# Solar panel installation robot

**Who needs it and why**
- Contractors who build ground-mounted solar plants. Crews carry 30 kg modules by hand all day; injuries and labour shortage set their pace.
- They want a self-driving machine that carries its own modules along the row and lays them on the tracker tables.

**What it must do**
- Carry a pallet of up to 50 modules. A module is 2,278 x 1,134 x 30 mm and 30 kg; the pallet has the same outline and is 120 mm high.
- Lay one module a minute on a table held level. Module underside: 1.0 to 2.0 m above ground. Module centre: up to 2.7 m to either side of the machine's centreline.
- Climb 15° with a full pallet, and drive at 1.3 km/h or more on the level.
- Mean ground pressure with a full pallet: 50 kPa at most.

**Limits**
- Length 6.0 m, width 3.0 m, mass 5.5 t without modules, for the alley and the trailer.
- Battery at 48 V, for an 8 h shift. Recharge within 6 h from the site's 380 V, 20 A socket.
- Works outdoors in rain and blown dust.
- Emergency stops to ISO 13850, within reach on both sides, at front and rear.

**Business**
- 100 machines a year.
- Factory cost aim: €150,000.
- We are a steel fabrication and machining shop. No tool made for a single part may cost more than €20,000. Four people do the final assembly.

**Design reasoning**

## What the job loads

Fifty modules weigh 1,500 kg. I budget 4.5 t for the machine; my sum of the pieces is nearer 4.7 t, so I size with 6.2 t laden. The hand carries a 30 kg module and a gripper of about 45 kg. I rate it at 100 kg, which leaves a quarter of that for starts and stops.

## Getting the stack, arm and cabinet into 6 m

The arm stands in the middle, between the stack in front and the cabinet behind, so it reaches the stack and both rows by turning. The modules lie across the machine. Laid lengthwise, they would add 2,278 - 1,134 = 1,144 mm and take the length from 5.36 m to 6.5 m.

The stack overhangs the front wheel centre by 0.98 m, a moment of 14.5 kNm. The battery and inverter (275 kg, 3.0 m behind that point) give back 8 kNm, so they belong at the far end.

A telescopic slide could replace the arm. It would have to nest within 3.0 m, extend 2.7 m from the centreline, and still need turning axes to square a module to its table. A six-axis arm does all this.

## Soft ground and a 15° climb

Four tyres with 0.3 x 0.3 m contact patches would press with 61 kN / 0.36 m² = 170 kPa. Two rubber belts, 400 mm wide on a 2.07 m wheelbase, give a mean of 37 kPa.

The climb takes 15.7 kN, and rolling at 5% another 3 kN. At the sprocket's 219 mm pitch radius that is 2.05 kNm a track. With a 165:1 final drive, a 3.5 kW motor would give 1.65 kNm continuously, enough only for short climbs, and the brief sets no length. A ratio of 205 would make the climb continuous, but drop the speed from 1.5 to 1.2 km/h. I keep 165 and fit 5 kW motors: 1.65 x 5 / 3.5 = 2.36 kNm, against 2.05 x 7.0 / 6.2 = 2.31 kNm if the machine reaches its 5.5 t limit. They keep the 130 mm frame, but are 320 mm long instead of 225. At 10 A per Nm, their 16 Nm takes a 160 A controller and motor cables of 35 mm². The controller's 250 A peak would give 3.7 kNm, so I set it to 240 A: 2.36 x 240 / 160 = 3.5 kNm, within the final drive's 3.6 kNm. The cost of motors and controllers has to be checked.

The final drive sits on a side plate that overhangs the frame's box. Peak belt pull is 3.6 / 0.219 = 16.4 kN; I design for twice that. The 10 mm plate alone would see about 680 MPa. A rolled cowl makes a channel of it and brings this to about 65 MPa.

## Keeping the top of the stack at hand

A fixed platform would make every pick different over 1.5 m of stack. The cart therefore lifts by 1,000 mm, its platform standing between 560 and 1,560 mm; the arm takes up the rest. A scissor lift would need chassis beneath the stack; two masts behind it leave the front open for the pallet.

Cart and full pallet weigh about 2.0 t, or 20 kN, against the drive's rated 25 kN. One 2.2 kW braked motor turns both ball-screw jacks through a line shaft. Two motors would need electronic levelling and another drive, which the cost aim doesn't favour.

About the lifting screws, the overhang gives (1,530 kg x 0.88 m + 470 kg x 0.76 m) x 9.81 / 2 = 8.4 kNm a side. Carriages 345 mm apart see 24 kN each, against 49.5 kN. The 160 x 160 x 10 mast beam lies 75 mm nearer the load and takes 7.6 kNm in torsion, at 7.6e6 / (2 x 150² x 10) = 17 MPa.

## Reaching 2.7 m sideways

The link is 1,350 mm long, the forearm 1,420 mm, and the shoulder stands 330 mm off the turning axis. With the hand pointing down, a module's centre reaches 3.0 m at both table heights.

These torques use my estimated masses and, for A1 to A3, a hand pointing down:

- **A1** holds 1,240 kg·m x 9.81 x sin 15° = 3.1 kNm on a slope, against 4.9 rated. A quarter turn in 2.5 s adds 2,900 kg·m² x 1 rad/s² = 2.9 kNm; the peak is 12.
- **A2** sees 1,024 kg·m x 9.81 = 10 kNm with the arm stretched out. Its 6.9 kNm isn't enough alone. A 25 kN hydropneumatic balancer on a 250 mm lever takes 6.3 kNm. The rest stays below 4 kNm at both ends of travel.
- **A3** needs 316 kg·m x 9.81 = 3.1 kNm and has 4.9.
- **A4 and A5** need 100 kg x 9.81 x 0.45 m = 0.44 kNm and have 1.1 and 1.0.
- **A6** turns about 31 kg·m². A quarter turn in 1 s takes 0.2 kNm of its 0.78.

Cycloidal reducers carry the joints in their own bearings, helped at A5 by a ball bearing; their tilting load is still to be agreed with the supplier.

The three wrist motors weigh 36 kg. At the wrist they would add 0.5 kNm to A3, so they sit behind the elbow and drive through three shafts in the forearm. Spur pairs of 24 and 60 teeth bring the motion onto concentric inputs. Bevels and belts take it on to A5 and A6.

Base, column and link are ductile iron. Beyond the elbow each kilogram has a long lever, so those castings are aluminium A356. The forearm, 222 mm across with 11 mm walls, carries up to 180 kg x 9.81 x 1.35 m = 2.4 kNm at 7 MPa; stiffness and casting set its wall.

## Holding glass

Eight 125 mm cups on a welded aluminium frame seal on about 119 mm. At 40 kPa of vacuum they hold 3.6 kN, twelve times a module's weight. Sprung stems take up unevenness, and a check valve keeps the vacuum if power fails.

## 48 volts for a shift

The lithium iron phosphate battery, 48 V and 400 Ah, stores 19.2 kWh in 200 kg: 2.4 kW on average for 8 h. Lead-acid at 35 Wh/kg, used to half depth, would weigh 1.1 t and bring the machine to 5.6 t. The charger's 100 A refills it in four to five hours.

A 15 kVA inverter feeds the seven servo drives. The controller caps their sum, and holds arm and tracks together below the main fuse's 400 A.

The harness leaves the cabinet through a sealed entry, rises through A1 in a fixed 100 mm tube, runs inside the link and loops under the elbow. A 60 mm hose takes vacuum, power and data to the hand. Its loop allows about half a turn of A4 and A6 each way, less than the bare joints.

The lead to the cart's stop buttons hangs in a loop beside the far mast, with slack for the 1,000 mm of lift. If it tears, the machine stops.

## Shapes a fabrication shop can make a hundred times

The tooling limit rules out large press tools and casting dies. The frames of chassis and cart are sawn hollow section and laser-cut S355, welded in jigs. The rail beds and the arm's seats are milled after welding, because welding moves them.

Cabinet and deck are laser-cut, bent and coated mild steel; the cost aim rules out stainless. Doors, sills and mast caps serve both ways round.

The arm's large housings are sand castings, with draft, and 3 mm of stock on most machined faces. Their cores leave through openings that reducers, motors or lids mostly close later. Shafts and flanges are turned, or sawn from bought shafting. Reducers, motors, final drives, belts, jacks and rails are bought.

A coated-fabric jacket keeps most dust and rain off the arm. Gaskets, door seals and rain hoods protect the cabinet.

## Four people, and later one mechanic

The chassis is welded, milled and painted first. Tracks, lift drive and cart follow, then the cabinet's welded shell on ten screws. Wrist, forearm and elbow are built aside and hung on the link, so two pairs can work at once. Gripper and jacket close the job.

For service, the cabinet's lid lifts off and the battery is hoisted out. Track belts are tensioned by grease cylinders, reached through the outer track plates.

## Check against the brief

- **Fifty modules:** met for lift and carriages. Tipping on a slope is to be tested, after working out the centre of gravity with the arm stretched over a full pallet.
- **One module a minute:** to be tested.
- **Placing at 2.7 m:** met, 3.0 m at both heights.
- **15° climb:** met for short climbs, 3.5 kNm a track at peak against 2.31 kNm at the mass limit. The continuous 2.36 kNm leaves only 2%, on a guessed 5% for rolling, so a long climb isn't shown. Rolling resistance has to be measured, and motor heating on a long climb is to be tested. If they fall short, a ratio of 185 still gives 1.3 km/h.
- **Speed:** met, 3,000 rpm / 165 at 219 mm radius gives 1.5 km/h against 1.3.
- **Ground pressure:** met, mean 37 kPa against 50; it is higher under the loaded front.
- **Size:** met, 5.36 x 2.60 m within 6.0 x 3.0 m.
- **Mass:** estimated at 4.7 t, above my budget but under 5.5 t; to be weighed.
- **48 V and 8 h:** voltage met; running time to be tested, once the mean draw is summed against 2.4 kW.
- **Recharge:** met by calculation, four to five hours.
- **Rain and dust:** to be tested.
- **Stops:** one on each cabinet side, one behind each mast and one at each front corner of the cart. Without the last two, the nearest button would be 1.9 m back from the pallet end. They stand 0.66 to 1.66 m above ground, as the cart lifts. But between mast and cabinet the nearest button is up to 1.5 m away, and from mid-front or mid-rear 1.2 m, so reach stays open there: more buttons are needed, unless the buyer's risk assessment accepts these distances. The circuit is to be validated.
- **Volume and tooling:** the processes suit 100 a year; patterns are not costed, and each needs a quote against the €20,000 limit.
- **Four people:** not shown; the assembly hours per machine have to be added up.
- **Cost:** not costed; bought parts, material and shop hours must be totalled against €150,000 before release. The single lift motor, coated mild steel and reversible pieces serve it.

design.py (build123d, millimetres) builds the pieces and their assembly, and ends with product, the parts list, where each made piece names the folder of its shop programs. Its other words: bodies: what moves as one, the first standing still; joins: how the copies of a body hold; joints: a tree, each at 0 in the pose drawn; stops: copies that meet at the end of a range; loops: pins that close a linkage; couples: gears, screws, belts and cables; cables: drawn only; order: each copy with the way it comes from, and how far; show: about six seconds of the product at work; carries: the load of its use; yearly: how many are made in a year; spec: the ratings, loads, sizes and flows of such a product; drives: what moves each axis; tools: tool points with their payload. Part 1 of 7:

FILE: design.py
"""Tracked robot that lays photovoltaic modules: crawler, cart lift, cabinet and a jacketed six-axis arm."""

import math
from collections import namedtuple
from contextlib import contextmanager
from functools import cache

from build123d import *


def polar(radius, angle):
    return radius * math.cos(math.radians(angle)), radius * math.sin(math.radians(angle))


def circle_of(count, diameter, start=None):
    """A bolt circle; it straddles the x axis unless a start angle is given."""
    return [polar(diameter / 2, (180 / count if start is None else start) + 360 * k / count) for k in range(count)]


def corners_of(width, height):
    return [(a * width / 2, b * height / 2) for a in (-1, 1) for b in (-1, 1)]


# ---- Fasteners and bearings
PITCH = {3: 0.5, 4: 0.7, 5: 0.8, 6: 1, 8: 1.25, 10: 1.5, 12: 1.75, 16: 2, 20: 2.5, 24: 3}  # ISO 261 coarse
CLEAR = {3: 3.4, 4: 4.5, 5: 5.5, 6: 6.6, 8: 9, 10: 11, 12: 13.5, 16: 17.5, 20: 22, 24: 26}  # ISO 273 medium
SPOT = {6: 11, 8: 15, 10: 18, 12: 20, 16: 26, 24: 48}  # counterbores and spot faces
BEARINGS = {"6003": (17, 35, 10), "6004": (20, 42, 12), "6007": (35, 62, 14), "6208": (40, 80, 18), "6804": (20, 32, 7), "61818": (90, 115, 13)}  # ISO 15
KEYS, KEY_L, KEY_FROM_END = {5: (3, 2.3), 6: (3.5, 2.8)}, 14, 9  # DIN 6885 A, by width: depth in the shaft and in the hub
CLINCH_NUTS, NUT_HOLE, STUD_D, STUD_L = {4: (7.9, 2), 6: (11, 4)}, {4: 5.4, 6: 8.7}, 6, 16  # self-clinching: body, hole for the shank; the earth studs
LEAD_IN, PRESS, JOURNAL, SLIP = 0.5, 0.03, 0.012, 0.1  # a journal is m5; SLIP comes off the spigots of reducers and housings, half of it off a motor's
BOND, END_CHAMFER = 0.04, 0.4  # f7: BOND comes off a shaft where retaining compound holds a ring or a wheel
CIRCLIPS, GROOVE_PLAY = {17: (16.2, 1, 2.3, 3.8), 20: (19, 1.2, 2.6, 4), 35: (33, 1.5, 3.9, 5.6)}, 0.1  # DIN 471: groove, thickness, width of the ring and of its lugs
DOWELS, DOWEL_DEPTH = {10: 24, 20: 40}, 14  # ISO 2338 m6, with their lengths; the blind holes of the smaller
DOWEL_SLOT = 12  # the length of a radial slot, whose dowel only clocks what a pilot or another dowel centres
PLUG_D, PLUG_PITCH, PLUG_L, PORT_THREAD, PORT_START = 10, 1, 8, 12, 2  # DIN 906: grease is pumped in at one port of a room and out at the other
MARK_D, MARK_DEPTH = 4, 2  # mastering: a spot on each driven link lines up with the notch in its reducer's case
SEATS = {size: (outer - 0.02, width) for size, (_, outer, width) in BEARINGS.items()}  # the middle of N7
STOCK, DRAFT = 3, 2  # of the castings
CLAMP_HOLE = 9  # holds a casting on the fixture
GROMMET = 10  # a grommet's hole is so much wider than its bore
EDGE_BREAK, EDGE_RUN = 0.3, 100  # on the open cut edges of panels, from that length on; it is ground on the flat blank by hand
SIDES = (1, -1)

# ---- Tracks
TRACK_Y, TRACK_W, TRACK_PITCH, TRACK_LINKS, SPROCKET_TEETH = 1000, 400, 72.5, 76, 19
BELT_IN, BELT_OUT, LUG_H, HORN_H, GUIDE_GAP, BELT_WINDOW = 207, 233, 25, 28, 32, 40
AXLE_Z, IDLER_X = BELT_OUT + LUG_H, -870
WHEELBASE = (TRACK_LINKS - SPROCKET_TEETH) * TRACK_PITCH / 2
WHEEL_T, SPROCKET_TIP = 25, 230
FRAME_T, FRAME_GAP, FRAME_Z, FRAME_ROOF = 10, 180, (90, 335), 315
ROLLER_D, ROLLER_WAIST, TREAD = 150, 84, (40, 86)  # two treads run on the belt's solid lanes, beside its horns
ROLLERS = [(315 + 350 * k, AXLE_Z - BELT_IN + ROLLER_D / 2) for k in range(5)] + [(1034, AXLE_Z + BELT_IN - ROLLER_D / 2)]
ROOF_X, BULKHEAD_X, END_PLATE_Z = (-90, 1812), 640, 100
BULKHEAD_T, BULKHEAD_Z = 20, 215  # takes the adjuster's thrust; its lower edge clears the second roller
IDLER_WAY_X, IDLER_WAY_W = 270, 45  # the roof runs on to both sides of the idler, and stiffens its fork against the side thrust of a turn
TONGUE_ROOT, TONGUE_REACH, TONGUE_R, TONGUE_SLOPE = 1680, 165, 150, 14
COWL_W, COWL_INSET, COWL_ENDS = 90, 6, (1560, 1700)  # makes a channel of the final drive's seat, and laps the frame's closed box
IDLER_HUB_D, IDLER_HUB_BORE, IDLER_HUB_L, IDLER_FLATS = 100, 70, 142, 30
YOKE_T, YOKE_W, YOKE_H, YOKE_FRONT, YOKE_BACK = 15, 178, 80, -45, 250
DRIVE_SPIGOT, DRIVE_BACK, DRIVE_HUB = 200, 115, 220
DRIVE_BOLTS, SPROCKET_BOLTS = circle_of(8, 232), circle_of(10, 250)

# ---- Chassis
BEAM, BEAM_WALL, LONG_WALL, BEAM_TOP, BEAM_Y = 160, 6, 8, 830, 460
BEAM_X, MAST_BEAM_L = (-970, 2480), 2500
MAST_BEAM_WALL, CARRIER_WALL = 10, 8  # mast beam, carrier and uprights pass the cart's moment on through their walls
COLD_CORNER, HOT_CORNER = 2, 1.5  # outer radius in walls: hollow sections to EN 10219 and to EN 10210
LEG_W, LEG_H, LEG_FOOT_Z, LEG_X = 150, 100, 240, (-450, 750)
CROSS_X = (*LEG_X, 1400, 2390)
LEG_RISE = BEAM_TOP - BEAM - LEG_FOOT_Z
LEG_FOOT_Y, CROSS_H = TRACK_Y - FRAME_GAP / 2 - FRAME_T, 140
KNEE_T, KNEE_Y, KNEE_Z, KNEE_LAP, KNEE_EAR = 8, 180, 450, (110, 70), 40  # where a knee plate ends on the cross beam and on the leg, and how wide it is there
BEAM_END_T, BEAM_END_W = 10, 340

# ---- Deck and pedestal
DECK_Z, DECK_Y, DECK_T, DECK_BOTTOM = 1210, 950, 3, 740
DECK_REAR, DECK_BREAK, DECK_NOSE, DECK_SLOPE = 1488, 270, -860, 13
WING_Y, HATCH_Y = 482, 512
NOSE_Z = DECK_Z - (DECK_BREAK - DECK_NOSE) * math.tan(math.radians(DECK_SLOPE))
HATCH_SCREW_Y, FRONT_HATCH_SCREWS, REAR_HATCH_SCREWS = 497, (80, 420, 760, 1100), (1180, 1430)
RIB_T, RIB_X = 4, (1470, -300)
LASHING_HOLE, LASHING_D = (1050, 865), 60
STOP_LEAD, STOP_LEAD_Z, STOP_LEAD_AT = 12, 1298, (1440, -560)  # leaves the cabinet's front, lies on the deck and goes down through the near wing
ARM_X = 700
PEDESTAL_L, PEDESTAL_W, PEDESTAL_T, PEDESTAL_WALL, PEDESTAL_BORE = 860, 960, 25, 10, 200
PEDESTAL_H = DECK_Z - PEDESTAL_T - BEAM_TOP
CABLE_WAY, CABLE_WAY_Z, RESOLVER_AT = 150, 970, (230, 1010)  # in and on the pedestal's walls

# ---- Masts and lift
MAST_X, MAST_W, MAST_OUT, MAST_DEEP, MAST_T, MAST_TOP = -1050, 330, 1255, 110, 8, 2390
MAST_FOOT_T, MAST_FOOT_W, MAST_FOOT_DEEP = 20, 360, 160
MAST_Z, MAST_WEB = BEAM_TOP + MAST_FOOT_T, MAST_OUT - MAST_T
CAP_T, LUG, LUG_L, LUG_Y, LUG_SCREWS = 15, 20, 80, 1190, (-25, 25)  # the cap takes the lift's thrust at the upper stop
LUG_X = [MAST_X + s * (MAST_W / 2 - MAST_T - LUG / 2) for s in SIDES]
GUIDE_W, GUIDE_Y, GUIDE_Z, GUIDE_SCREWS = 285, 1160, (1590, 2370), (1650, 1980, 2290)
LIFT = (-300, 700)
RAIL_X, RAIL_Z, RAIL_PITCH, RAIL_HOLES, RAIL_H, BLOCK_H, BLOCK_Z = -1120, 860, 80, 19, 29, 55, (1235, 1580)  # size 35 rail
RAIL_SCREWS = [RAIL_Z + RAIL_PITCH * (k + 0.5) for k in range(RAIL_HOLES)]
RAIL_W, BLOCK_W, BLOCK_L, BLOCK_BOLTS = 34, 70, 110, corners_of(50, 50)
RAIL_BED, RAIL_GROOVE = (60, 15, RAIL_PITCH * RAIL_HOLES), 3  # its groove is milled after welding
BLOCK_STOP, SHIM_T, GAUGE = (20, 10, 100), 2, 0.1  # bars that take the cart's moment off the screws; shims that true the blocks
SLIDE_T, SLIDE_W, SLIDE_Z = 20, 120, (1180, 1640)
RAIL_SEAT = MAST_WEB - RAIL_BED[1] + RAIL_GROOVE
SLIDE_Y = RAIL_SEAT - BLOCK_H - SHIM_T
JACK_X, JACK_Y, WORM_OFF, WORM_H, JACK_H = -975, 1185, -40, 70, 120
JACK_BOLTS, NUT_BOLTS = corners_of(130, 70), circle_of(4, 78)
BUFFER_H, BUFFER_X, BUFFER_Y = 30, RAIL_X - 30, 1166
LIFT_MOTOR_L, LIFT_MOTOR_BOLTS, LINE_SHAFT = 360, corners_of(160, 200), (240, 1080)
GUARD_W, GUARD_H, GUARD_T, GUARD_Y, GUARD_SCREWS = 64, 122, 2, (185, 1105), [(-50, y) for y in (-390, 0, 390)]  # over the line shafts
SENSOR_X, SENSOR_Z = -1030, (SLIDE_Z[1] + LIFT[0] + 20, SLIDE_Z[1] + LIFT[1])
SENSOR_T, SENSOR_GAP = 10, 2  # the nut shelf's edge passes the limit sensors at half their range
MAST_BACK, MAST_COVER_T, MAST_COVER_EDGE, MAST_COVER_H = MAST_X + MAST_W / 2, 2, (-1070, 1123), 1360  # over the lifting screw; the cart's carrier runs beside its edge
MAST_COVER_Z, MAST_COVER_SCREWS = MAST_TOP - MAST_COVER_H / 2, [(1157, z) for z in (-600, -200, 200, 600)]
STOP_BOX, STOP_BOX_AT, STOP_BOX_SCREWS = (68, 68, 53), (1203, 1200), [(0, s * 46) for s in SIDES]  # an emergency stop behind each mast

# ---- Cart and load
CART_Z, CART_T, CART_X, CART_W, CART_APRON, CART_BOTTOM = 860, 4, (-2720, -1282), 2600, 60, 450
CART_SLOT = (-2540, 110, 1600)
CART_STOP_AT, CART_STOP_HOLE, CART_STOP_BORE = (-2575, 1240, 100), (-2610, 1240), 20  # an emergency stop at each front corner, its height over the platform, and the way of its leads
TUBE, TUBE_WALL, TRUSS_Y, TRUSS_X = 80, 4, 940, (-2700, -1280)
CART_TIES_X, CART_LEG_X, GUSSET_X = (-2660, -2340, -1850, -1360), (-2660, -1850), (-2690, -1850, -1330)
UPRIGHT_DEEP, CARRIER_Z, CARRIER_H, PALLET_STOP = 120, 1410, 200, (40, 40, 120)
MODULE_W, MODULE_L, MODULE_T, MODULES, STACK_X, PALLET_H = 1134, 2278, 30, 24, -1853, 120
CORNER_L, CORNER_T = 70, 3  # card on the corners of every other module

# ---- Cabinet
CAB_X, CAB_SEAM, CAB_TOP, CAB_R, CAB_T, CAB_FLANGE, FLOOR_T, GABLE_T = (1490, 2560), 1738, 2010, 70, 2, 30, 8, 3
GASKET_T, LID_GAP, DOOR_SEAL = 6, 4, (20, 25)  # foam, drawn at its free size: lid and doors squeeze it by a third
CAB_L, CAB_MID, FLOOR_Z, LID_Z = CAB_X[1] - CAB_X[0], sum(CAB_X) / 2, BEAM_TOP + FLOOR_T, CAB_SEAM + LID_GAP
WALL_H, WALL_MID, OPENING_Y = CAB_SEAM - FLOOR_Z, (CAB_SEAM + FLOOR_Z) / 2, DECK_Y - CAB_FLANGE
STOP_X, LIDAR_AT, ANTENNA_AT = 2296, (2420, 0), (2425, 857)
LID_SCREWS = [(x, s * (DECK_Y - 19)) for x in (CAB_MID - 175, CAB_MID + 175) for s in SIDES]
FLOOR_BOLTS = [(1600 + 210 * k, s * BEAM_Y) for k in range(5) for s in SIDES]
FLOOR_WASHER = (23, 8.4, 4)  # DIN 6340, over the floor's roomy holes
LID_STRIP = (16, GABLE_T, 2 * OPENING_Y - 1)  # inside the roof's front and rear edge: it presses the gasket on the flat of the wall's flange
SILL_H, POST_W, DOOR_Y, DOOR_H, DOOR_DEEP = 40, 200, (80, 934), 864, 18
DOOR_W, DOOR_MID = DOOR_Y[1] - DOOR_Y[0], sum(DOOR_Y) / 2
HINGE_AT, HINGE_Z, LOCK_Y, FAN_UP = (CAB_X[1] + 8, DOOR_Y[1] + 8), (-290, 290), 130, 250
RAIN_HOOD, RAIN_HOOD_SCREWS = (300, 200, 55), corners_of(282, 182)
FLOOR_STUD, ROOF_STUD, DOOR_STUD = (1770, 580), (1890, 440), (DOOR_W / 2 - 110, 0)
INLET_Z, SWITCH_Z, RESET_Z, BEACON_Z = 1080, 1330, 1470, 1580
BOSS_L, PANEL_T, PANEL_W, PANEL_H = 30, 6, 1740, 800
PANEL_X, PANEL_BOLTS = CAB_X[0] + CAB_T + BOSS_L + PANEL_T, [(y, z) for y in (-850, -190, 190, 850) for z in (-380, 380)]
HARNESS_HOLE = (120, 0, CABLE_WAY_Z)  # diameter, y, z
ENTRY_W, ENTRY_FLANGE, ENTRY_T, ENTRY_SCREWS = 160, 8, 20, corners_of(130, 130)  # the cable entry over that hole
LANES = {  # each cable's radius and angle in the harness, and its diameter
    **{axis: (19, 60 * axis, 13 if axis < 4 else 11) for axis in range(1, 7)}, "vacuum": (6, 0, 12), "tool": (7, 130, 8), "camera": (7, 230, 7), "resolvers": (36, 90, 8),
    "far power": (43, 0, 30), "far signal": (42, 30, 7), "near power": (43, 180, 30), "near signal": (42, 150, 7), "lift": (44, 60, 12), "low limit": (44, 112, 4), "high limit": (44, 124, 4)}
PANEL_STUD, SENSOR_GASKET_T, SENSOR_LIFT = (440, -330), 2, 1.6  # the roof's sensors squeeze their gaskets by a fifth
Unit = namedtuple("Unit", "width height depth screw places")
PANEL_UNITS = {  # places: across and up from the middle of the mounting panel
    "Servo drive": Unit(90, 280, 230, 6, [(-770 + 110 * k, 200) for k in range(7)]),
    "Arm controller": Unit(200, 280, 200, 6, [(90, 200)]),
    "Vision computer": Unit(150, 240, 110, 6, [(310, 200)]),
    "Radio": Unit(120, 160, 50, 6, [(740, 200)]),
    "Traction controller": Unit(170, 230, 80, 6, [(-720, -170), (-510, -170)]),
    "Converter": Unit(130, 230, 70, 6, [(-310, -170)]),
    "Converter fuse": Unit(40, 90, 45, 6, [(-200, -130)]),
    "Traction fuse": Unit(40, 90, 45, 6, [(-140, -130), (-80, -130)]),
    "Fuse block": Unit(90, 120, 40, 6, [(40, -100)]),
    "Contactor": Unit(60, 70, 75, 6, [(170, -170), (270, -170)]),
    "Precharge relay": Unit(40, 50, 45, 6, [(170, -40)]),
    "Precharge resistor": Unit(48, 66, 26, 6, [(270, -40)]),
    "Fuse": Unit(50, 120, 55, 6, [(370, -170)]),
    "Earth bar": Unit(30, 180, 16, 6, [(440, -170)]),
    "Charger": Unit(300, 280, 130, 6, [(640, -170)])}
FLOOR_UNITS = {  # places: x and y
    "Battery": Unit(520, 680, 400, 8, [(2150, 0)]),
    "Inverter": Unit(560, 300, 440, 8, [(2180, -710)]),
    "Vacuum pump": Unit(300, 200, 220, 8, [(1990, 710)]),
    "Vacuum tank": Unit(240, 240, 520, 8, [(2350, 710)])}
BOARD_T, BOARD_LIFT = 1.6, 10
VEHICLE_BOARD, VEHICLE_BOARD_AT, GRIPPER_BOARD = (160, 100), (530, 200), (90, 60)
VEHICLE_PLUGS = dict(zip(("supply", "far stop", "near stop", "first coil", "second coil", "beacon", "far fan", "near fan", "pump", "low limit", "high limit", "bus"),
                         [(-55 + 22 * k, y) for y in (-40, 40) for k in range(6)]))
GRIPPER_PLUGS = dict(zip(("supply", "valves", "camera", "tilt"), [(x, y) for y in (-20, 20) for x in (-16, 16)]))

# ---- Arm: x forward, y toward the motors' side, z up
A2_OUT, A2_UP, LINK_L, FORE_UP, FORE_L, HAND_L = 330, 645, 1350, 115, 1420, 215
A2, A3, A5 = -64, 66, 88
Motor = namedtuple("Motor", "frame length flange pilot pcd screw shaft shaft_l key")  # key: DIN 6885 width, length and height over the shaft
LARGE_MOTOR, SMALL_MOTOR = Motor(180, 320, 20, 114.3, 200, 12, 35, 79, (10, 63, 3)), Motor(130, 225, 12, 110, 145, 8, 22, 58, (6, 45, 2.5))
TRACTION_MOTOR = SMALL_MOTOR._replace(length=320)  # with the same flange and shaft
Reducer = namedtuple("Reducer", "outer spigot hub depth flange length case_pcd case_n case_m hub_pcd hub_n hub_m bore")
R1 = Reducer(520, 460, 390, 40, 50, 150, 490, 16, 12, 330, 12, 16, 138)
R2 = Reducer(395, 350, 300, 35, 45, 135, 373, 16, 12, 240, 12, 16, 50)
R3 = Reducer(325, 280, 240, 15, 35, 95, 303, 16, 12, 190, 12, 16, 50)
R4 = Reducer(280, 226, 170, 15, 25, 60, 256, 12, 8, 140, 8, 10, 50)
R5 = Reducer(204, 160, 130, 10, 18, 55, 182, 12, 8, 104, 8, 10, 20)
R6 = Reducer(190, 150, 130, 10, 18, 55, 170, 8, 8, 58, 8, 10, 17)
PILOT, MOTOR_SEAT, SEAL = 5, 6, (50, 72, 8)  # recesses that centre a reducer's hub and a motor; DIN 3760 seal
MOTOR_THREAD, CHEEK_THREAD = {8: 15, 12: 23}, 15  # tapped a pitch and a half past the screws of the motors and of the wrist's cheeks
FOOT, FOOT_T, FOOT_PAD, BASE_H, BASE_PLATE, BASE_PARTING = 754, 35, 190, 150, 30, 10
FOOT_BOLTS = [(a * u, b * v) for a in SIDES for b in SIDES for u, v in ((337, 237), (237, 337))]
FOOT_DOWELS, FOOT_SEATS, FOOT_SEAT_W, FOOT_SEAT = [(s * 337, s * 337) for s in SIDES], corners_of(560, 560), 210, 1
FOOT_SLOT = (20, 23, 24)  # the second dowel only clocks the base: width, length and depth of its slot
BASE_CLAMPS = circle_of(4, 690, 0)
DRUM_Z, DRUM_R, DRUM_RIM, DRUM_TOP, GEAR_ROOM_Z, DRUM_BORE = BASE_H + R1.length, 272, 50, 415, 385, 130
CABLE_TUBE, CABLE_TUBE_FLANGE = (114, 100), (150, 6)  # stands still inside the A1 centre gear
A1_MOTOR_AT, A1_PAD_Z, A1_PAD_W, A1_GEARS = polar(174, 123), 430, 190, (144, 30)  # gears: pitch radii
LINK_Y = -215  # both reducers' output faces
A2_FACE, A2_PAD, SHOULDER_R = LINK_Y + R2.length, 60, 215
BALANCER_Y, ANCHOR, CRANK, EYE_W, PIN_D, PIN_L = -115, (-470, 715), polar(265, 85), 30, 40, 30.8
PIN_PILOT, PIN_SEAT, PIN_THREAD, PIN_HEAD = 30, 27, 66, 54  # a reamed seat takes the pin's bending, the M24 thread lies beyond it
EYE_D, EYE_BORE, EYE_RING_W, BALL_D, BALL_W = 88, 62, 22, 53, 28  # ISO 12240-1 GE 40: the pins tilt under the balancer's pull
DRUM_STOCK, DRUM_CLAMPS = 1, corners_of(450, 392) + corners_of(450, 356)  # the parting adds a ridge to this stock
COLUMN_CLAMPS = [(470, 400), (570, 720), (420, 405), (495, 460), *[(-250 - 50 * k, 445 + 60 * k) for k in range(4)]]
LINK_SKIN, LINK_THICK, LINK_WALL, LINK_PLATE, LINK_PARTING = 10, 190, 12, 30, 80
LINK_PLAN = [(0, 0, 215), (560, -1060, -900), (LINK_L, 0, 175), (520, 760, -600), (*CRANK, 70)]
LINK_HUBS = [(0, R2, 290), (LINK_L, R3, 226)]  # place, reducer, hand hole
LINK_WINDOWS, LINK_WINDOW_D, LINK_CLAMPS = (285, LINK_L - 255), 80, [(x, y) for x in (430, 920) for y in (-60, 60)]
A3_FACE, A3_PAD, ELBOW_R, HOUSING_X, HOUSING_WALL = LINK_Y + R3.length, 140, 175, (-180, 300), 12
HOUSING_CLAMPS, HOUSING_BOSSES = [(-60, 298), (100, 290), (185, -70), (-20, 296), (20, 294), (60, 292), (205, -48), (225, -26)], [(-158, 230), (-158, 112)]
CABLE_EYE = (-120, -205)  # leads the harness out of its loop under the elbow
MODULE, PINION_TEETH, WHEEL_TEETH, GEAR_W, BACKLASH = 2, 24, 60, 20, 0.1
CENTRES = MODULE * (PINION_TEETH + WHEEL_TEETH) / 2
SHAFT_ANGLE, GEAR_X = {4: 90, 5: -38, 6: 218}, {4: 888, 5: 838, 6: 810}
SHAFT_D, SHAFT_START, SHAFT_END = 20, HOUSING_X[0] + 62, {4: 910, 5: 880, 6: 880}
FOREARM_D, FOREARM_WALL, FOREARM_FLANGE, FOREARM_SPIGOT = 222, 11, 20, 216
CASE_X, CASE_SPIGOT, CASE_WALL, CASE_DOWEL = (790, 866, 930), 3, 14, (R4.case_pcd / 2, 0)
STEADY_D, STEADY_T, STEADY_CLAMPS, STEADY_LIP, SHAFT_LIP = 206, 16, circle_of(6, 80), 29, 34  # middle bearings halve the drive shafts' span: they whirl above 10000 rpm
RETAINER_D, RETAINER_T, RETAINER_SCREWS, CORE_LIP, SHIM_RING = 70, 3, circle_of(3, 52, 30), 29, (24, 1)  # the core shaft's fixed bearing
COLLAR_T, COLLAR_D, HOSE_D, COLLAR_HOSE, BRACKET_HOSE, BRACKET_T = 20, 310, 60, (0, 245), (0, 290), 4
WRIST_BACK, LAY_X, THROAT_X, FORK_GAP, FORK_Y, CHEEK_R = CASE_X[2] + R4.length - FORE_L, -240, -170, 98, 124, (90, 130)
WRIST_CLAMPS = [(-135, -60), (-135, 60), (112, 0)]
CARTRIDGE_D, CARTRIDGE_NOSE, CARTRIDGE_FLANGE, CARTRIDGE_T, CARTRIDGE_BOLTS = 92, 53, 120, 12, circle_of(4, 105)
SLEEVE_FLANGE, SLEEVE_T, TUBE_D, TUBE_BORE, CORE_D, NEEDLE_D, NEEDLE_DEPTH, LAY_COLLAR = 104, 8, 35, 20, 17, 23, 14, 25
Bevel = namedtuple("Bevel", "toe heel teeth")
BIG_BEVEL, SMALL_BEVEL, BEVEL_SEAT, PINION_BACK = Bevel(33, 42, 24), Bevel(16, 25, 20), 34, 33.5  # modules 3.5 and 2.5; from the cones' apex
PULLEY_Y, PULLEY_W, PULLEY_TEETH, PULLEY_R, BELT_W = 154, 28, 30, 37.5, 20  # HTD 8M
TENSIONER_AT, TENSIONER_THROW, TENSIONER_D, TENSIONER_L, TENSIONER_SEAT = (-150, 53.2), 7, 40, 57, 46  # its screw; half a turn presses the belt in by 14
COVER_H, COVER_WALL, COVER_RIM, COVER_FLANGE = 66, 5, 19, 10
COVER_SEAT = 9.5  # the spot faces under its screws
COVER_BOLTS = [polar(CHEEK_R[1] - 8, a) for a in (-90, -30, 30, 90)] + [(LAY_X + x, y) for x, y in (polar(CHEEK_R[0] - 8, a) for a in (125, 235))] + [(-140, s * 100) for s in SIDES]
SWING_Y, SWING_R, SWING_FACE, SWING_FLANGE = FORK_Y + R5.flange - R5.length, 73, 115, 25
QUILL_NOSE, QUILL_FLANGE, QUILL_D = PINION_BACK - SWING_FACE, 6, (46, 84)  # holds a bearing close behind the A6 reducer's bevel
NOSE_D, NOSE_END = BEARINGS["61818"][0] - 0.02, SWING_Y + 1  # h6: on the A5 axis a cartridge's nose carries the swing housing's floating bearing
TOOL_D, TOOL_PILOT, TOOL_RECESS, TOOL_BOLTS, TOOL_DOWEL = 160, 80, 20, circle_of(6, 125), (62.5, 0)  # ISO 9409-1-125-6-M10
TOOL_T = HAND_L - SWING_FACE - R6.length
HUB_DOWELS = circle_of(2, 100, 0)  # carry the A6 torque from the reducer into the flange, and from the spacer into the gripper

# ---- Jacket: each part swells from a rim to a flat crown; rows are (rim x, rim z, crown x, crown z)
CLOTH, HOOD_Y, HOOD_BOTTOM, HOOD_FRONT, SKIRT_Z = 2, -190, 335, 400, (DECK_T + FOOT_SEAT, 330)
Hood = namedtuple("Hood", "rows height fold twist")
SHOULDER_HOOD = Hood([(430, 300, 340, 470), (620, 500, 430, 540), (665, 720, 455, 660), (540, 935, 420, 760), (310, 990, 330, 785), (60, 905, 230, 780), (-200, 850, 110, 760),
                      (-470, 825, 0, 720), (-630, 700, -70, 640), (-520, 480, 10, 520), (-400, 265, 40, 420), (0, 200, 210, 420)], A2_PAD + LARGE_MOTOR.length - HOOD_Y, 9, 50)
ELBOW_HOOD = Hood([(560, -60, 190, -50), (640, 200, 210, 30), (560, 500, 180, 110), (300, 480, 110, 140), (0, 365, 20, 135), (-260, 345, -70, 120), (-450, 250, -125, 70),
                   (-480, -20, -135, -20), (-410, -310, -130, -190), (-170, -510, -50, -260), (130, -380, 60, -160), (360, -170, 140, -95)], A3_PAD + LARGE_MOTOR.length - HOOD_Y, 5, 30)
LINK_HOOD = Hood([(-250, 0, -170, 0), (-170, -185, -115, -125), (40, -255, 30, -180), (330, -235, 330, -140), (680, -205, 680, -110), (1030, -200, 1030, -115), (1370, -210, 1360, -140), (1555, -50, 1480, -35),
                  (1490, 160, 1440, 105), (1260, 205, 1270, 135), (950, 200, 950, 120), (620, 205, 620, 135), (300, 260, 290, 190), (30, 342, 30, 320), (-135, 235, -95, 200)], 225, 8, 60)
FORE_HOOD = Hood([(100, 0, 250, 0), (220, -160, 290, -30), (430, -170, 430, -40), (600, -150, 600, -35), (780, -155, 780, -40), (980, -158, 960, -40), (1150, -140, 1080, -30), (1250, 0, 1120, 0),
                  (1150, 140, 1080, 30), (980, 158, 960, 40), (780, 155, 780, 40), (600, 150, 600, 35), (430, 170, 430, 40), (220, 160, 290, 30)], R4.outer / 2 + 4, 7, 90)
WRIST_HOOD = Hood([(-375, 0, -325, 0), (-325, -100, -295, -62), (-180, -135, -175, -92), (-10, -165, -10, -116), (115, -115, 82, -82), (165, 0, 116, 0), (115, 115, 82, 82), (-10, 165, -10, 116),
                   (-180, 135, -175, 92), (-325, 100, -295, 62)], COVER_H, 6, 40)
SKIRT_HOOD = Hood([(-470, -330, -330, -200), (0, -400, 0, -230), (470, -330, 330, -200), (520, -60, 385, -70), (480, 110, 380, 30), (370, 290, 300, 70), (240, 520, 150, 110), (0, 600, 0, 130),
                   (-240, 520, -150, 110), (-370, 290, -300, 70), (-480, 110, -380, 30), (-520, -60, -385, -70)], 420, 12, 40)

# ---- Gripper: z = 0 is the tool flange's face
SPACER_H, HUB_PLATE, HUB_T = 50, (400, 520), 15
RUNNER, RUNNER_X, RUNNER_L, BAR, BAR_L, ALU_WALL = (40, 80), 180, 1720, 40, 760, 3
CUP_X, CUP_Y, CUP_D, CUP_DROP = 345, (-795, -265, 265, 795), 125, 265
RUNNER_TOP = -SPACER_H - HUB_T
BAR_TOP = RUNNER_TOP - RUNNER[1]
SHELL_T, SHELL_DROP, SHELL_SKIRT, SHELL_LEAN = 2, 35, 105, 78
SHELL_PLAN = [(-270, -910), (270, -910), (290, -560), (400, -380), (400, 380), (290, 560), (270, 910), (-270, 910)]
SHELL_POSTS, HOSE_INLET = [(s * RUNNER_X, y) for s in SIDES for y in (-680, -330, 330, 680)], (110, -90)
VALVE_BOX, VALVE_BOX_AT, SENSOR_BOX, SENSOR_BOX_AT = (380, 150, 70), (70, -590), (110, 90, 25), (110, 740)
CAMERA_AT, MANIFOLD_AT, GRIPPER_BOARD_AT = (330, 0), (0, -180), (0, 180)
CAMERA_BRACKET = (240, 90, 6)  # hangs the camera on the frame: width, drop and thickness
BOARD_COVER, BOARD_COVER_SCREWS = (120, 90, 45), corners_of(134, 104)

# ---- Frames: TO_X turns a piece's z axis to +x, and so on
TO_X, FROM_X, TO_Y, FROM_Y, DOWN = Rot(0, 90, 0) * Rot(0, 0, 90), Rot(0, -90, 0) * Rot(0, 0, -90), Rot(-90, 0, 0), Rot(90, 0, 0), Rot(180, 0, 0)
HERE, CUT = Location(), Mode.SUBTRACT
OUTWARD, INWARD = {1: TO_Y, -1: FROM_Y}, {1: FROM_Y, -1: TO_Y}
AT_FOOT = Pos(ARM_X, 0, DECK_Z - FOOT_SEAT) * Rot(0, 0, 180)
AT_A2 = AT_FOOT * Pos(A2_OUT, 0, A2_UP)
AT_LINK = AT_A2 * Rot(0, A2, 0)
AT_A3 = AT_LINK * Pos(LINK_L, 0, 0) * Rot(0, A3, 0)
AT_WRIST = AT_A3 * Pos(FORE_L, 0, FORE_UP)
AT_SWING = AT_WRIST * Rot(0, A5, 0)
AT_TOOL = AT_SWING * Pos(HAND_L, 0, 0) * Rot(0, -90, 0)


# ---- Sketches and features that many pieces share
def outline(*corners):
    """A face through corners (x, y) or (x, y, radius)."""
    runs = []
    for before, corner, after in zip((corners[-1], *corners), corners, (*corners[1:], corners[0])):
        point, radius = Vector(corner[:2]), corner[2] if len(corner) > 2 else 0
        back, on = (Vector(before[:2]) - point).normalized(), (Vector(after[:2]) - point).normalized()
        half = math.radians(back.get_angle(on)) / 2
        runs.append([point + back * (radius / math.tan(half)), point + (back + on).normalized() * (radius / math.sin(half) - radius), point + on * (radius / math.tan(half))] if radius else [point])
    edges = []
    for run, following in zip(runs, (*runs[1:], runs[0])):
        edges += [Edge.make_three_point_arc(*run)] if len(run) > 1 else []
        edges += [Edge.make_line(run[-1], following[0])] if (run[-1] - following[0]).length > 1e-6 else []
    return Face(Wire(edges))


def rectangle(width, height, radius=0, at=(0, 0)):
    return outline(*[(at[0] + a * width / 2, at[1] + b * height / 2, radius) for a, b in ((-1, -1), (1, -1), (1, 1), (-1, 1))])


def disc(diameter, at=(0, 0)):
    return Face(Wire.make_circle(diameter / 2, Plane((*at, 0))))


def hull(circles, inset=0):
    """The face inside a band laid anticlockwise round circles (x, y, radius); a negative radius draws it in."""
    ring = [(Vector(x, y), r - inset) for x, y, r in circles]
    ways = [math.degrees(math.atan2((b - a).Y, (b - a).X) - math.acos((r - s) / (b - a).length)) for (a, r), (b, s) in zip(ring, (*ring[1:], ring[0]))]
    edges = []
    for (centre, r), (following, s), arrive, leave in zip(ring, (*ring[1:], ring[0]), (ways[-1], *ways), ways):
        sweep = (leave - arrive) % 360 - 360 * (r < 0)
        edges.append(Edge.make_three_point_arc(*[centre + Vector(polar(r, arrive + sweep * f)) for f in (0, 0.5, 1)]))
        edges.append(Edge.make_line(centre + Vector(polar(r, leave)), following + Vector(polar(s, leave))))
    return Face(Wire(edges))


def bent(points, thickness, radius):
    """The section of a sheet that lies to the left of a line through the points; a third number is that bend's own radius."""
    line = [Vector(p[:2]) for p in points]
    lefts = [Vector(-(b - a).Y, (b - a).X).normalized() for a, b in zip(line, line[1:])]
    near, far = [], []
    for given, point, a, b in zip(points, line, (lefts[0], *lefts), (*lefts, lefts[-1])):
        turn, inner = a.cross(b).Z, given[2] if len(given) > 2 else radius
        across = point + (a + b) * (thickness / (1 + a.dot(b)))
        near.append((point.X, point.Y, (inner + thickness * (turn > 0)) * (abs(turn) > 1e-6)))
        far.append((across.X, across.Y, (inner + thickness * (turn < 0)) * (abs(turn) > 1e-6)))
    return outline(*near, *far[::-1])


def axis_of(at):
    return Plane(at).z_dir


def pad(face, start, end, at=HERE, mode=Mode.ADD):
    """Extrudes a sketch from start to end along the z axis of at."""
    extrude(at * Pos(0, 0, start) * face, end - start, dir=axis_of(at), mode=mode)


def turned(*corners, at=HERE, mode=Mode.ADD):
    """Revolves a half section (radius, z) about the z axis of at."""
    revolve(at * FROM_Y * outline(*corners), Axis(at.position, axis_of(at)), mode=mode)


def drafted(circles, levels, at=HERE, mode=Mode.ADD, ruled=True):
    """Lofts a hull through levels (z, inset)."""
    loft([at * Pos(0, 0, z) * hull(circles, inset) for z, inset in levels], ruled=ruled, mode=mode)


def holes(points, diameter, depth, at=HERE):
    """Holes that go down from the face at."""
    with Locations(*[at * Pos(*p) for p in points]):
        Cylinder(diameter / 2, depth, align=(Align.CENTER, Align.CENTER, Align.MAX), mode=CUT)


def tapped(points, size, depth, at=HERE):
    """Blind tapped holes, drilled three pitches deeper than the thread."""
    holes(points, size, depth, at)
    holes(points, round(size - PITCH[size], 1), depth + 3 * PITCH[size], at)


def dowel_slots(points, at=HERE):
    """Slots along x that go down from the face at."""
    for point in points:
        pad(rectangle(DOWEL_SLOT, 10, 5, point), -DOWEL_DEPTH, 0, at, CUT)


def seat(diameter, depth, at=HERE):
    """A bore with a lead-in, going down from the face at."""
    turned((0, 0), (diameter / 2 + LEAD_IN, 0), (diameter / 2, -LEAD_IN), (diameter / 2, -depth), (0, -depth), at=at, mode=CUT)


def radial(radius, angle, z):
    """A frame on a round face, with its z axis pointing outward."""
    return Rot(0, 0, angle) * Pos(radius, 0, z) * Rot(0, 90, 0)


def grease_ports(ports):
    """Tapped for a plug, and drilled on into the room; each is (face, depth)."""
    radius = (PLUG_D - PLUG_PITCH) / 2
    for at, depth in ports:
        turned((0, PORT_START), (PLUG_D / 2, PORT_START), (PLUG_D / 2, -PORT_THREAD), (radius, -PORT_THREAD), (radius, -depth), (0, -depth - 0.6 * radius), at=at, mode=CUT)


def mastering_mark(at):
    turned((0, 1), (MARK_D / 2, 1), (MARK_D / 2, -MARK_DEPTH), (0, -MARK_DEPTH - 0.3 * MARK_D), at=at, mode=CUT)


def groove_span(size, face, way):
    """Diameter and ends of the groove of a circlip that lies to one side of a face."""
    groove, thickness = CIRCLIPS[size][:2]
    return groove, *sorted((face, face + way * (thickness + GROOVE_PLAY)))


def circlip_grooves(size, clips):
    for groove, start, end in (groove_span(size, *clip) for clip in clips):
        turned((groove / 2, start), (size, start), (size, end), (groove / 2, end), mode=CUT)


def key_size(diameter):
    """Width and the two depths of a shaft's key; the hollow shafts keep to 6, for their walls."""
    width = 5 if diameter <= 17 else 6
    return width, *KEYS[width]


def keyway(bore, start, end, width=0, room=0):
    width, reach = width or key_size(bore)[0], bore / 2 + (room or key_size(bore)[2])
    pad(rectangle(reach, width, at=(reach / 2, 0)), start, end, mode=CUT)


def key_face(width, tight=0):
    return rectangle(width - tight, KEY_L - tight, (width - tight) / 2)


def keyseat(diameter, z, tight=0):
    width, sunk, _ = key_size(diameter)
    pad(key_face(width, tight), diameter / 2 - sunk, diameter, Pos(0, 0, z) * TO_X, CUT)


def flange(a, b, thickness, length, angle=90, flare=(0, 0)):
    """Folds a flange down from the edge a to b of a sheet that lies under z = 0 and to the left of that edge."""
    way = (Vector(b) - Vector(a)).normalized()
    edge, span = Location(Plane(Vector(a), x_dir=way)), (Vector(b) - Vector(a)).length
    arc = edge * Plane.XZ.location * rectangle(span - 1, thickness, at=(span / 2, -thickness / 2))
    revolve(arc, Axis((edge * Pos(0, 0, -2 * thickness)).position, way), angle)
    leaf = edge * Pos(0, 0, -2 * thickness) * Rot(angle, 0, 0)
    pad(outline((0.5, 0), (0.5 - flare[0], -length), (span - 0.5 + flare[1], -length), (span - 0.5, 0)), thickness, 2 * thickness, leaf)


def break_edges(part, size, notches=()):
    """Chamfers the long cut edges of a sheet, but for those that run into a notch; size 0 leaves them as the laser does."""
    if size:
        normals = {}
        for face in part.faces():
            for edge in face.edges():
                if edge.length > EDGE_RUN and all(edge.distance_to(notch) > EDGE_RUN / 10 for notch in notches):
                    normals.setdefault(edge, []).append(face.normal_at(edge @ 0.5))
        chamfer([edge for edge, pair in normals.items() if pair[0].dot(pair[-1]) < 0.5], size)


def tray(width, height, thickness, depth):
    """A panel with four flanges; the sizes are outside ones."""
    x, y = width / 2 - 2 * thickness, height / 2 - 2 * thickness
    pad(rectangle(2 * x, 2 * y), -thickness, 0)
    for a, b in (((-x, -y), (x, -y)), ((x, -y), (x, y)), ((x, y), (-x, y)), ((-x, y), (-x, -y))):
        flange(a, b, thickness, depth - 2 * thickness)


def box_tube(width, height, wall, length, corner=COLD_CORNER):
    """A length of hollow section, centred, along z."""
    with BuildPart() as part:
        pad(rectangle(width, height, corner * wall), -length / 2, length / 2)
        pad(rectangle(width - 2 * wall, height - 2 * wall, (corner - 1) * wall), -length / 2, length / 2, mode=CUT)
    return part.part


def plain_ring(outer, bore, length):
    with BuildPart() as part:
        turned((bore / 2, 0), (outer / 2, 0), (outer / 2, length), (bore / 2, length))
    return part.part


# ---- Tracks: x runs from the idler to the sprocket, y up, z across
def belt_place(links):
    """A frame on the belt's loop, so many links from the top of the idler: x along the belt, y outward from the wheels' centre line."""
    run, wrap = WHEELBASE / TRACK_PITCH, SPROCKET_TEETH / 2
    back, links = divmod(links, run + wrap)
    half = Pos(WHEELBASE, 0) * Rot(0, 0, 180) if back else HERE
    return half * (Pos(links * TRACK_PITCH, 0) if links <= run else Pos(WHEELBASE, 0) * Rot(0, 0, -180 * (links - run) / wrap))


@cache
def make_track_belt():
    loop = [(0, 0, BELT_OUT), (WHEELBASE, 0, BELT_OUT)]
    lug = outline((-22, BELT_OUT - 3), (22, BELT_OUT - 3), (13, AXLE_Z), (-13, AXLE_Z))
    horn = outline((-14, BELT_IN + 3), (-7, BELT_IN - HORN_H), (7, BELT_IN - HORN_H), (14, BELT_IN + 3))
    window = rectangle(BELT_WINDOW, 70, at=(0, BELT_OUT))
    with BuildPart() as part:
        with BuildSketch():
            add(hull(loop))
            add(hull(loop, BELT_OUT - BELT_IN), mode=CUT)
            add([belt_place(k) * lug for k in range(TRACK_LINKS)])
        extrude(amount=TRACK_W / 2, both=True)
        extrude([belt_place(k + 0.5) * Pos(0, 0, -GUIDE_GAP / 2) * window for k in range(TRACK_LINKS)], GUIDE_GAP, dir=(0, 0, 1), mode=CUT)
        extrude([belt_place(k) * Pos(0, 0, z) * horn for k in range(TRACK_LINKS) for z in (GUIDE_GAP / 2, -GUIDE_GAP / 2 - 20)], 20, dir=(0, 0, 1))
    return part.part


def tongue_top(x, inset=0):
    slope = math.radians(TONGUE_SLOPE)
    return FRAME_Z[1] + (x - TONGUE_ROOT) * math.tan(slope) - inset / math.cos(slope)


@cache
def make_track_plate(inner):
    """A side of the track frame; the inner one reaches on to carry the final drive."""
    (low, high), (hump, crest), slot = FRAME_Z, ROLLERS[-1], IDLER_FLATS / 2 + 0.3
    end = WHEELBASE + TONGUE_REACH if inner else ROOF_X[1] + 5
    tail = [(end, low, TONGUE_R), (end, tongue_top(end), TONGUE_R), (TONGUE_ROOT, high, 100)] if inner else [(end, low, 10), (end, high, 10)]
    with BuildPart() as part:
        pad(outline((-100, AXLE_Z - slot), (-100, 190, 20), (130, low, 60), *tail, (hump + 130, high, 40), (hump + 40, crest + 35, 30), (hump - 40, crest + 35, 30), (hump - 130, high, 40),
                    (-100, high, 20), (-100, AXLE_Z + slot), (70, AXLE_Z + slot, 5), (70, AXLE_Z - slot, 5)), -FRAME_T / 2, FRAME_T / 2)
        face = Pos(0, 0, FRAME_T / 2)
        holes(ROLLERS, CLEAR[16], FRAME_T, face)
        if inner:
            holes([(WHEELBASE, AXLE_Z)], DRIVE_SPIGOT + 0.6, FRAME_T, face)
            holes(DRIVE_BOLTS, CLEAR[12], FRAME_T, face * Pos(WHEELBASE, AXLE_Z))
        else:
            pad(rectangle(110, 70, 20, (BULKHEAD_X - 90, AXLE_Z)), -FRAME_T, FRAME_T, mode=CUT)  # reaches the adjuster's grease valve
    return part.part


@cache
def make_track_roof():
    with BuildPart() as part:
        pad(rectangle(ROOF_X[1] - ROOF_X[0], FRAME_GAP, at=(sum(ROOF_X) / 2, 0)), 0, FRAME_T)
        pad(rectangle(2 * IDLER_WAY_X, IDLER_WAY_W, 20), 0, FRAME_T, mode=CUT)
        for side in SIDES:
            pad(rectangle(100, FRAME_GAP - 2 * TREAD[0] + 8, 10, (ROLLERS[-1][0], side * FRAME_GAP / 2)), 0, FRAME_T, mode=CUT)  # for the top roller's treads
    return part.part


@cache
def make_track_bulkhead():
    with BuildPart() as part:
        pad(rectangle(FRAME_GAP, FRAME_ROOF - BULKHEAD_Z, at=(0, (FRAME_ROOF + BULKHEAD_Z) / 2 - AXLE_Z)), 0, BULKHEAD_T)
        holes([(0, 0)], CLEAR[16], BULKHEAD_T, Pos(0, 0, BULKHEAD_T))
    return part.part


@cache
def make_track_end_plate():
    with BuildPart() as part:
        pad(rectangle(FRAME_GAP, FRAME_ROOF - END_PLATE_Z, at=(0, (FRAME_ROOF + END_PLATE_Z) / 2)), -FRAME_T, 0)
    return part.part


@cache
def make_drive_cowl():
    end, low, (under, over) = WHEELBASE + TONGUE_REACH - COWL_INSET, FRAME_Z[0] + COWL_INSET, COWL_ENDS
    with BuildPart() as part:
        pad(bent([(under, low), (end, low), (end, tongue_top(end, COWL_INSET)), (over, tongue_top(over, COWL_INSET))], FRAME_T, TONGUE_R - COWL_INSET - FRAME_T), -COWL_W / 2, COWL_W / 2)
    return part.part


@cache
def make_roller_shell():
    half = [(ROLLER_WAIST / 2, TREAD[0] - 2), (ROLLER_D / 2, TREAD[0], 3), (ROLLER_D / 2, TREAD[1], 3), (20.1, TREAD[1])]
    with BuildPart() as part:
        turned(*[(radius, -z, *corner) for radius, z, *corner in half[::-1]], *half)
    return part.part


@cache
def make_roller_axle():
    end = FRAME_GAP / 2
    with BuildPart() as part:
        turned((0, -end), (30, -end), (30, -86.2), (20, -86.2), (20, 86.2), (30, 86.2), (30, end), (0, end))
        for face in (HERE, DOWN):
            tapped([(0, 0)], 16, 30, face * Pos(0, 0, end))
    return part.part


@cache
def make_sprocket():
    tooth = outline((BELT_IN - 4, -16), (SPROCKET_TIP - 0.1, -7, 4), (SPROCKET_TIP - 0.1, 7, 4), (BELT_IN - 4, 16))
    with BuildPart() as part:
        with BuildSketch():
            Circle(BELT_IN)
            add([Rot(0, 0, 90 + 360 * k / SPROCKET_TEETH) * tooth for k in range(SPROCKET_TEETH)])
            Circle(DRIVE_HUB / 2 + 0.3, mode=CUT)
        extrude(amount=WHEEL_T / 2, both=True)
        holes(SPROCKET_BOLTS, CLEAR[12], WHEEL_T, Pos(0, 0, WHEEL_T / 2))
    return part.part


@cache
def make_idler_disc():
    with BuildPart() as part:
        pad(disc(2 * BELT_IN), -WHEEL_T / 2, WHEEL_T / 2)
        holes([(0, 0)], IDLER_HUB_D + 0.3, WHEEL_T, Pos(0, 0, WHEEL_T / 2))
        holes(circle_of(6, 250), 80, WHEEL_T, Pos(0, 0, WHEEL_T / 2))
    return part.part


@cache
def make_idler_hub():
    with BuildPart() as part:
        Cylinder(IDLER_HUB_D / 2, IDLER_HUB_L)
        Cylinder(IDLER_HUB_BORE / 2, IDLER_HUB_L, mode=CUT)
        for face in (HERE, DOWN):
            seat(*SEATS["6208"], face * Pos(0, 0, IDLER_HUB_L / 2))
    return part.part


@cache
def make_idler_axle():
    diameter, end = BEARINGS["6208"][0], FRAME_GAP / 2 + FRAME_T
    with BuildPart() as part:
        Cylinder(diameter / 2, 2 * end)
        chamfer(part.edges().filter_by(GeomType.CIRCLE), 1)
        with Locations(*[(0, a * (IDLER_FLATS / 2 + 5), b * (FRAME_GAP / 2 - 0.5 + 10)) for a in SIDES for b in SIDES]):
            Box(diameter, 10, 20, mode=CUT)  # flats that slide in the frame's slots
    return part.part


@cache
def make_idler_yoke():
    half = YOKE_W / 2
    with BuildPart() as part:
        pad(bent([(YOKE_FRONT, -half), (YOKE_BACK, -half), (YOKE_BACK, half), (YOKE_FRONT, half)], YOKE_T, 1.5 * YOKE_T), -YOKE_H / 2, YOKE_H / 2)
        holes([(0, 0)], BEARINGS["6208"][0] + 0.5, YOKE_W, Pos(0, half, 0) * TO_Y)
        holes([(0, 0)], CLEAR[16], YOKE_T, Pos(YOKE_BACK, 0, 0) * TO_X)
    return part.part


@cache
def make_track_adjuster():
    length = BULKHEAD_X - YOKE_BACK
    with BuildPart() as part:
        turned((0, 0), (50, 0), (50, 15), (46, 15), (46, 230), (50, 230), (50, 245), (35, 245), (35, 350), (22, 350), (22, length), (0, length))
        tapped([(0, 0)], 16, 30, DOWN)
        tapped([(0, 0)], 16, 30, Pos(0, 0, length))
    return part.part


@cache
def make_final_drive_case():
    plate = -FRAME_GAP / 2
    with BuildPart() as part:
        turned((0, -DRIVE_BACK), (DRIVE_SPIGOT / 2, -DRIVE_BACK), (DRIVE_SPIGOT / 2, plate), (130, plate), (130, plate + 20), (70, plate + 20), (70, 100), (0, 100))
        back = Pos(0, 0, -DRIVE_BACK) * DOWN
        holes([(0, 0)], SMALL_MOTOR.pilot, 6, back)
        holes([(0, 0)], 40.2, DRIVE_BACK + 100, back)
        tapped(motor_bolts(SMALL_MOTOR), 8, 18, back)
        holes(DRIVE_BOLTS, 12, 20, Pos(0, 0, plate + 20))
    return part.part


@cache
def make_final_drive_hub():
    rim, hub = -WHEEL_T / 2, DRIVE_HUB / 2
    with BuildPart() as part:
        turned((70.1, -69.8), (100, -69.8), (hub, -60), (hub, rim - 25), (140, rim - 25), (140, rim), (hub, rim), (hub, 135, 15), (0, 135), (0, 100.2), (70.1, 100.2))
        holes(SPROCKET_BOLTS, 12, 25, Pos(0, 0, rim))
    return part.part


# ---- Chassis, pedestal and deck
@cache
def make_long_beam():
    with BuildPart() as part:
        add(box_tube(BEAM, BEAM, LONG_WALL, BEAM_X[1] - BEAM_X[0]))
        holes([(x - sum(BEAM_X) / 2, 0) for x, y in FLOOR_BOLTS if y > 0], 8, LONG_WALL, Pos(0, BEAM / 2, 0) * TO_Y * Rot(0, 0, -90))
    return part.part


GUARD_BOLTS = [(JACK_X + WORM_OFF + x - MAST_X, s * sum(GUARD_Y) / 2 + y) for s in SIDES for x, y in GUARD_SCREWS]
AT_MAST_BEAM_TOP = Pos(0, BEAM / 2, 0) * TO_Y


@cache
def make_mast_beam():
    with BuildPart() as part:
        add(box_tube(BEAM, BEAM, MAST_BEAM_WALL, MAST_BEAM_L, HOT_CORNER))
        holes(GUARD_BOLTS, 6, MAST_BEAM_WALL, AT_MAST_BEAM_TOP)
    return part.part


@cache
def make_mast_beam_end():
    """Closes the beam under a mast's web, and spreads out to prop the mast's foot."""
    half = [(BEAM / 2 + 10, -BEAM / 2 - 8, 15), (BEAM_END_W / 2, BEAM / 2 - 15), (BEAM_END_W / 2, BEAM / 2)]
    with BuildPart() as part:
        pad(outline(*half, *[(-x, *rest) for x, *rest in half[::-1]]), -BEAM_END_T / 2, BEAM_END_T / 2)
        holes([(0, MAST_BEAM_WALL + 6 - BEAM / 2)], 12, BEAM_END_T, Pos(0, 0, BEAM_END_T / 2))  # drain
    return part.part


@cache
def make_cross_beam():
    return box_tube(LEG_W, CROSS_H, BEAM_WALL, 2 * BEAM_Y - BEAM)

@cache
def make_leg():
    """Rises at 45 degrees from a track frame to the underside of a long beam."""
    length = LEG_RISE * math.sqrt(2)
    with BuildPart() as part:
        add(box_tube(LEG_W, LEG_H, BEAM_WALL, length + 2 * LEG_H))
        split(bisect_by=Plane((0, 0, length / 2), z_dir=(0, 1, 1)), keep=Keep.BOTTOM)
        split(bisect_by=Plane((0, 0, -length / 2), z_dir=(0, 1, -1)), keep=Keep.BOTTOM)
    return part.part


@cache
def make_knee_plate():
    """Laps on a leg and its cross beam, and cradles the long beam between them; x points outward, y up."""
    under, inner, outer = BEAM_TOP - BEAM, BEAM_Y - BEAM / 2 - 0.5, BEAM_Y + BEAM / 2 + 0.5
    high, low = (BEAM_TOP - BEAM / 2 + s * KNEE_LAP[0] / 2 for s in SIDES)
    leg, across = LEG_FOOT_Y + LEG_FOOT_Z - KNEE_Z, polar(KNEE_LAP[1] / 2, 45)[0]
    with BuildPart() as part:
        pad(outline((KNEE_Y, low, 15), (leg - across, KNEE_Z - across, 15), (leg + across, KNEE_Z + across, 15), (outer + KNEE_EAR, high, 15), (outer, high),
                    (outer, under, 2 * LONG_WALL), (inner, under, 2 * LONG_WALL), (inner, high), (KNEE_Y, high, 15)), -KNEE_T / 2, KNEE_T / 2)
    return part.part


@cache
def pedestal_blank():
    with BuildPart() as part:
        pad(rectangle(PEDESTAL_L, PEDESTAL_W, 10), -PEDESTAL_T, 0)
        holes([(0, 0)], PEDESTAL_BORE, PEDESTAL_T)
        holes(BASE_CLAMPS, CLAMP_HOLE, PEDESTAL_T)
    return part.part


@cache
def make_pedestal_plate():
    """The seats of the arm's feet are milled level after welding, and then tapped and reamed."""
    with BuildPart() as part:
        add(pedestal_blank())
        break_edges(part, EDGE_BREAK)
        for centre in FOOT_SEATS:
            pad(rectangle(FOOT_SEAT_W, FOOT_SEAT_W, 10, centre), -FOOT_SEAT, 0, mode=CUT)
        holes(FOOT_BOLTS, 24, PEDESTAL_T)
        holes(FOOT_DOWELS, 20, PEDESTAL_T)
    return part.part


@cache
def make_pedestal_wall(across):
    with BuildPart() as part:
        pad(rectangle(2 * BEAM_Y - PEDESTAL_WALL if across else PEDESTAL_L - 20, PEDESTAL_H), -PEDESTAL_WALL / 2, PEDESTAL_WALL / 2)
        holes([(0, CABLE_WAY_Z - BEAM_TOP - PEDESTAL_H / 2)], CABLE_WAY, PEDESTAL_WALL, Pos(0, 0, PEDESTAL_WALL / 2))
        if across:
            holes(unit_screws(RESOLVER_BOX), 6, PEDESTAL_WALL, Pos(RESOLVER_AT[0], RESOLVER_AT[1] - BEAM_TOP - PEDESTAL_H / 2, PEDESTAL_WALL / 2))
    return part.part


def deck_height(x):
    return DECK_Z - max(DECK_BREAK - x, 0) * math.tan(math.radians(DECK_SLOPE))


AT_SLOPE = Pos(DECK_BREAK, 0, DECK_Z) * Rot(0, -DECK_SLOPE, 0)
DECK_LINE = [(DECK_REAR, DECK_Z), (DECK_BREAK, DECK_Z), (DECK_NOSE, NOSE_Z), (DECK_NOSE, BEAM_TOP + 2)]
RESOLVER_BOX = Unit(80, 160, 60, 6, [RESOLVER_AT])


@cache
def make_deck_wing(side):
    with BuildPart() as part:
        pad(bent(DECK_LINE, DECK_T, DECK_T), -side * WING_Y, -side * (DECK_Y - DECK_T), FROM_Y)
        holes([(-run, side * HATCH_SCREW_Y) for run in FRONT_HATCH_SCREWS], NUT_HOLE[6], DECK_T, AT_SLOPE)
        holes([(x, side * HATCH_SCREW_Y) for x in REAR_HATCH_SCREWS], NUT_HOLE[6], DECK_T, Pos(0, 0, DECK_Z))
        if side < 0:
            holes([STOP_LEAD_AT], STOP_LEAD + GROMMET, DECK_T, Pos(0, 0, DECK_Z))
    return part.part


@cache
def make_deck_side(edge_break=EDGE_BREAK):
    with BuildPart() as part:
        pad(outline(*DECK_LINE[:2], (*DECK_LINE[2], 2 * DECK_T), (DECK_NOSE, DECK_BOTTOM, 20), (DECK_REAR, DECK_BOTTOM, 20)), -DECK_T / 2, DECK_T / 2)
        holes([LASHING_HOLE], LASHING_D, DECK_T, Pos(0, 0, DECK_T / 2))
        break_edges(part, edge_break)
    return part.part
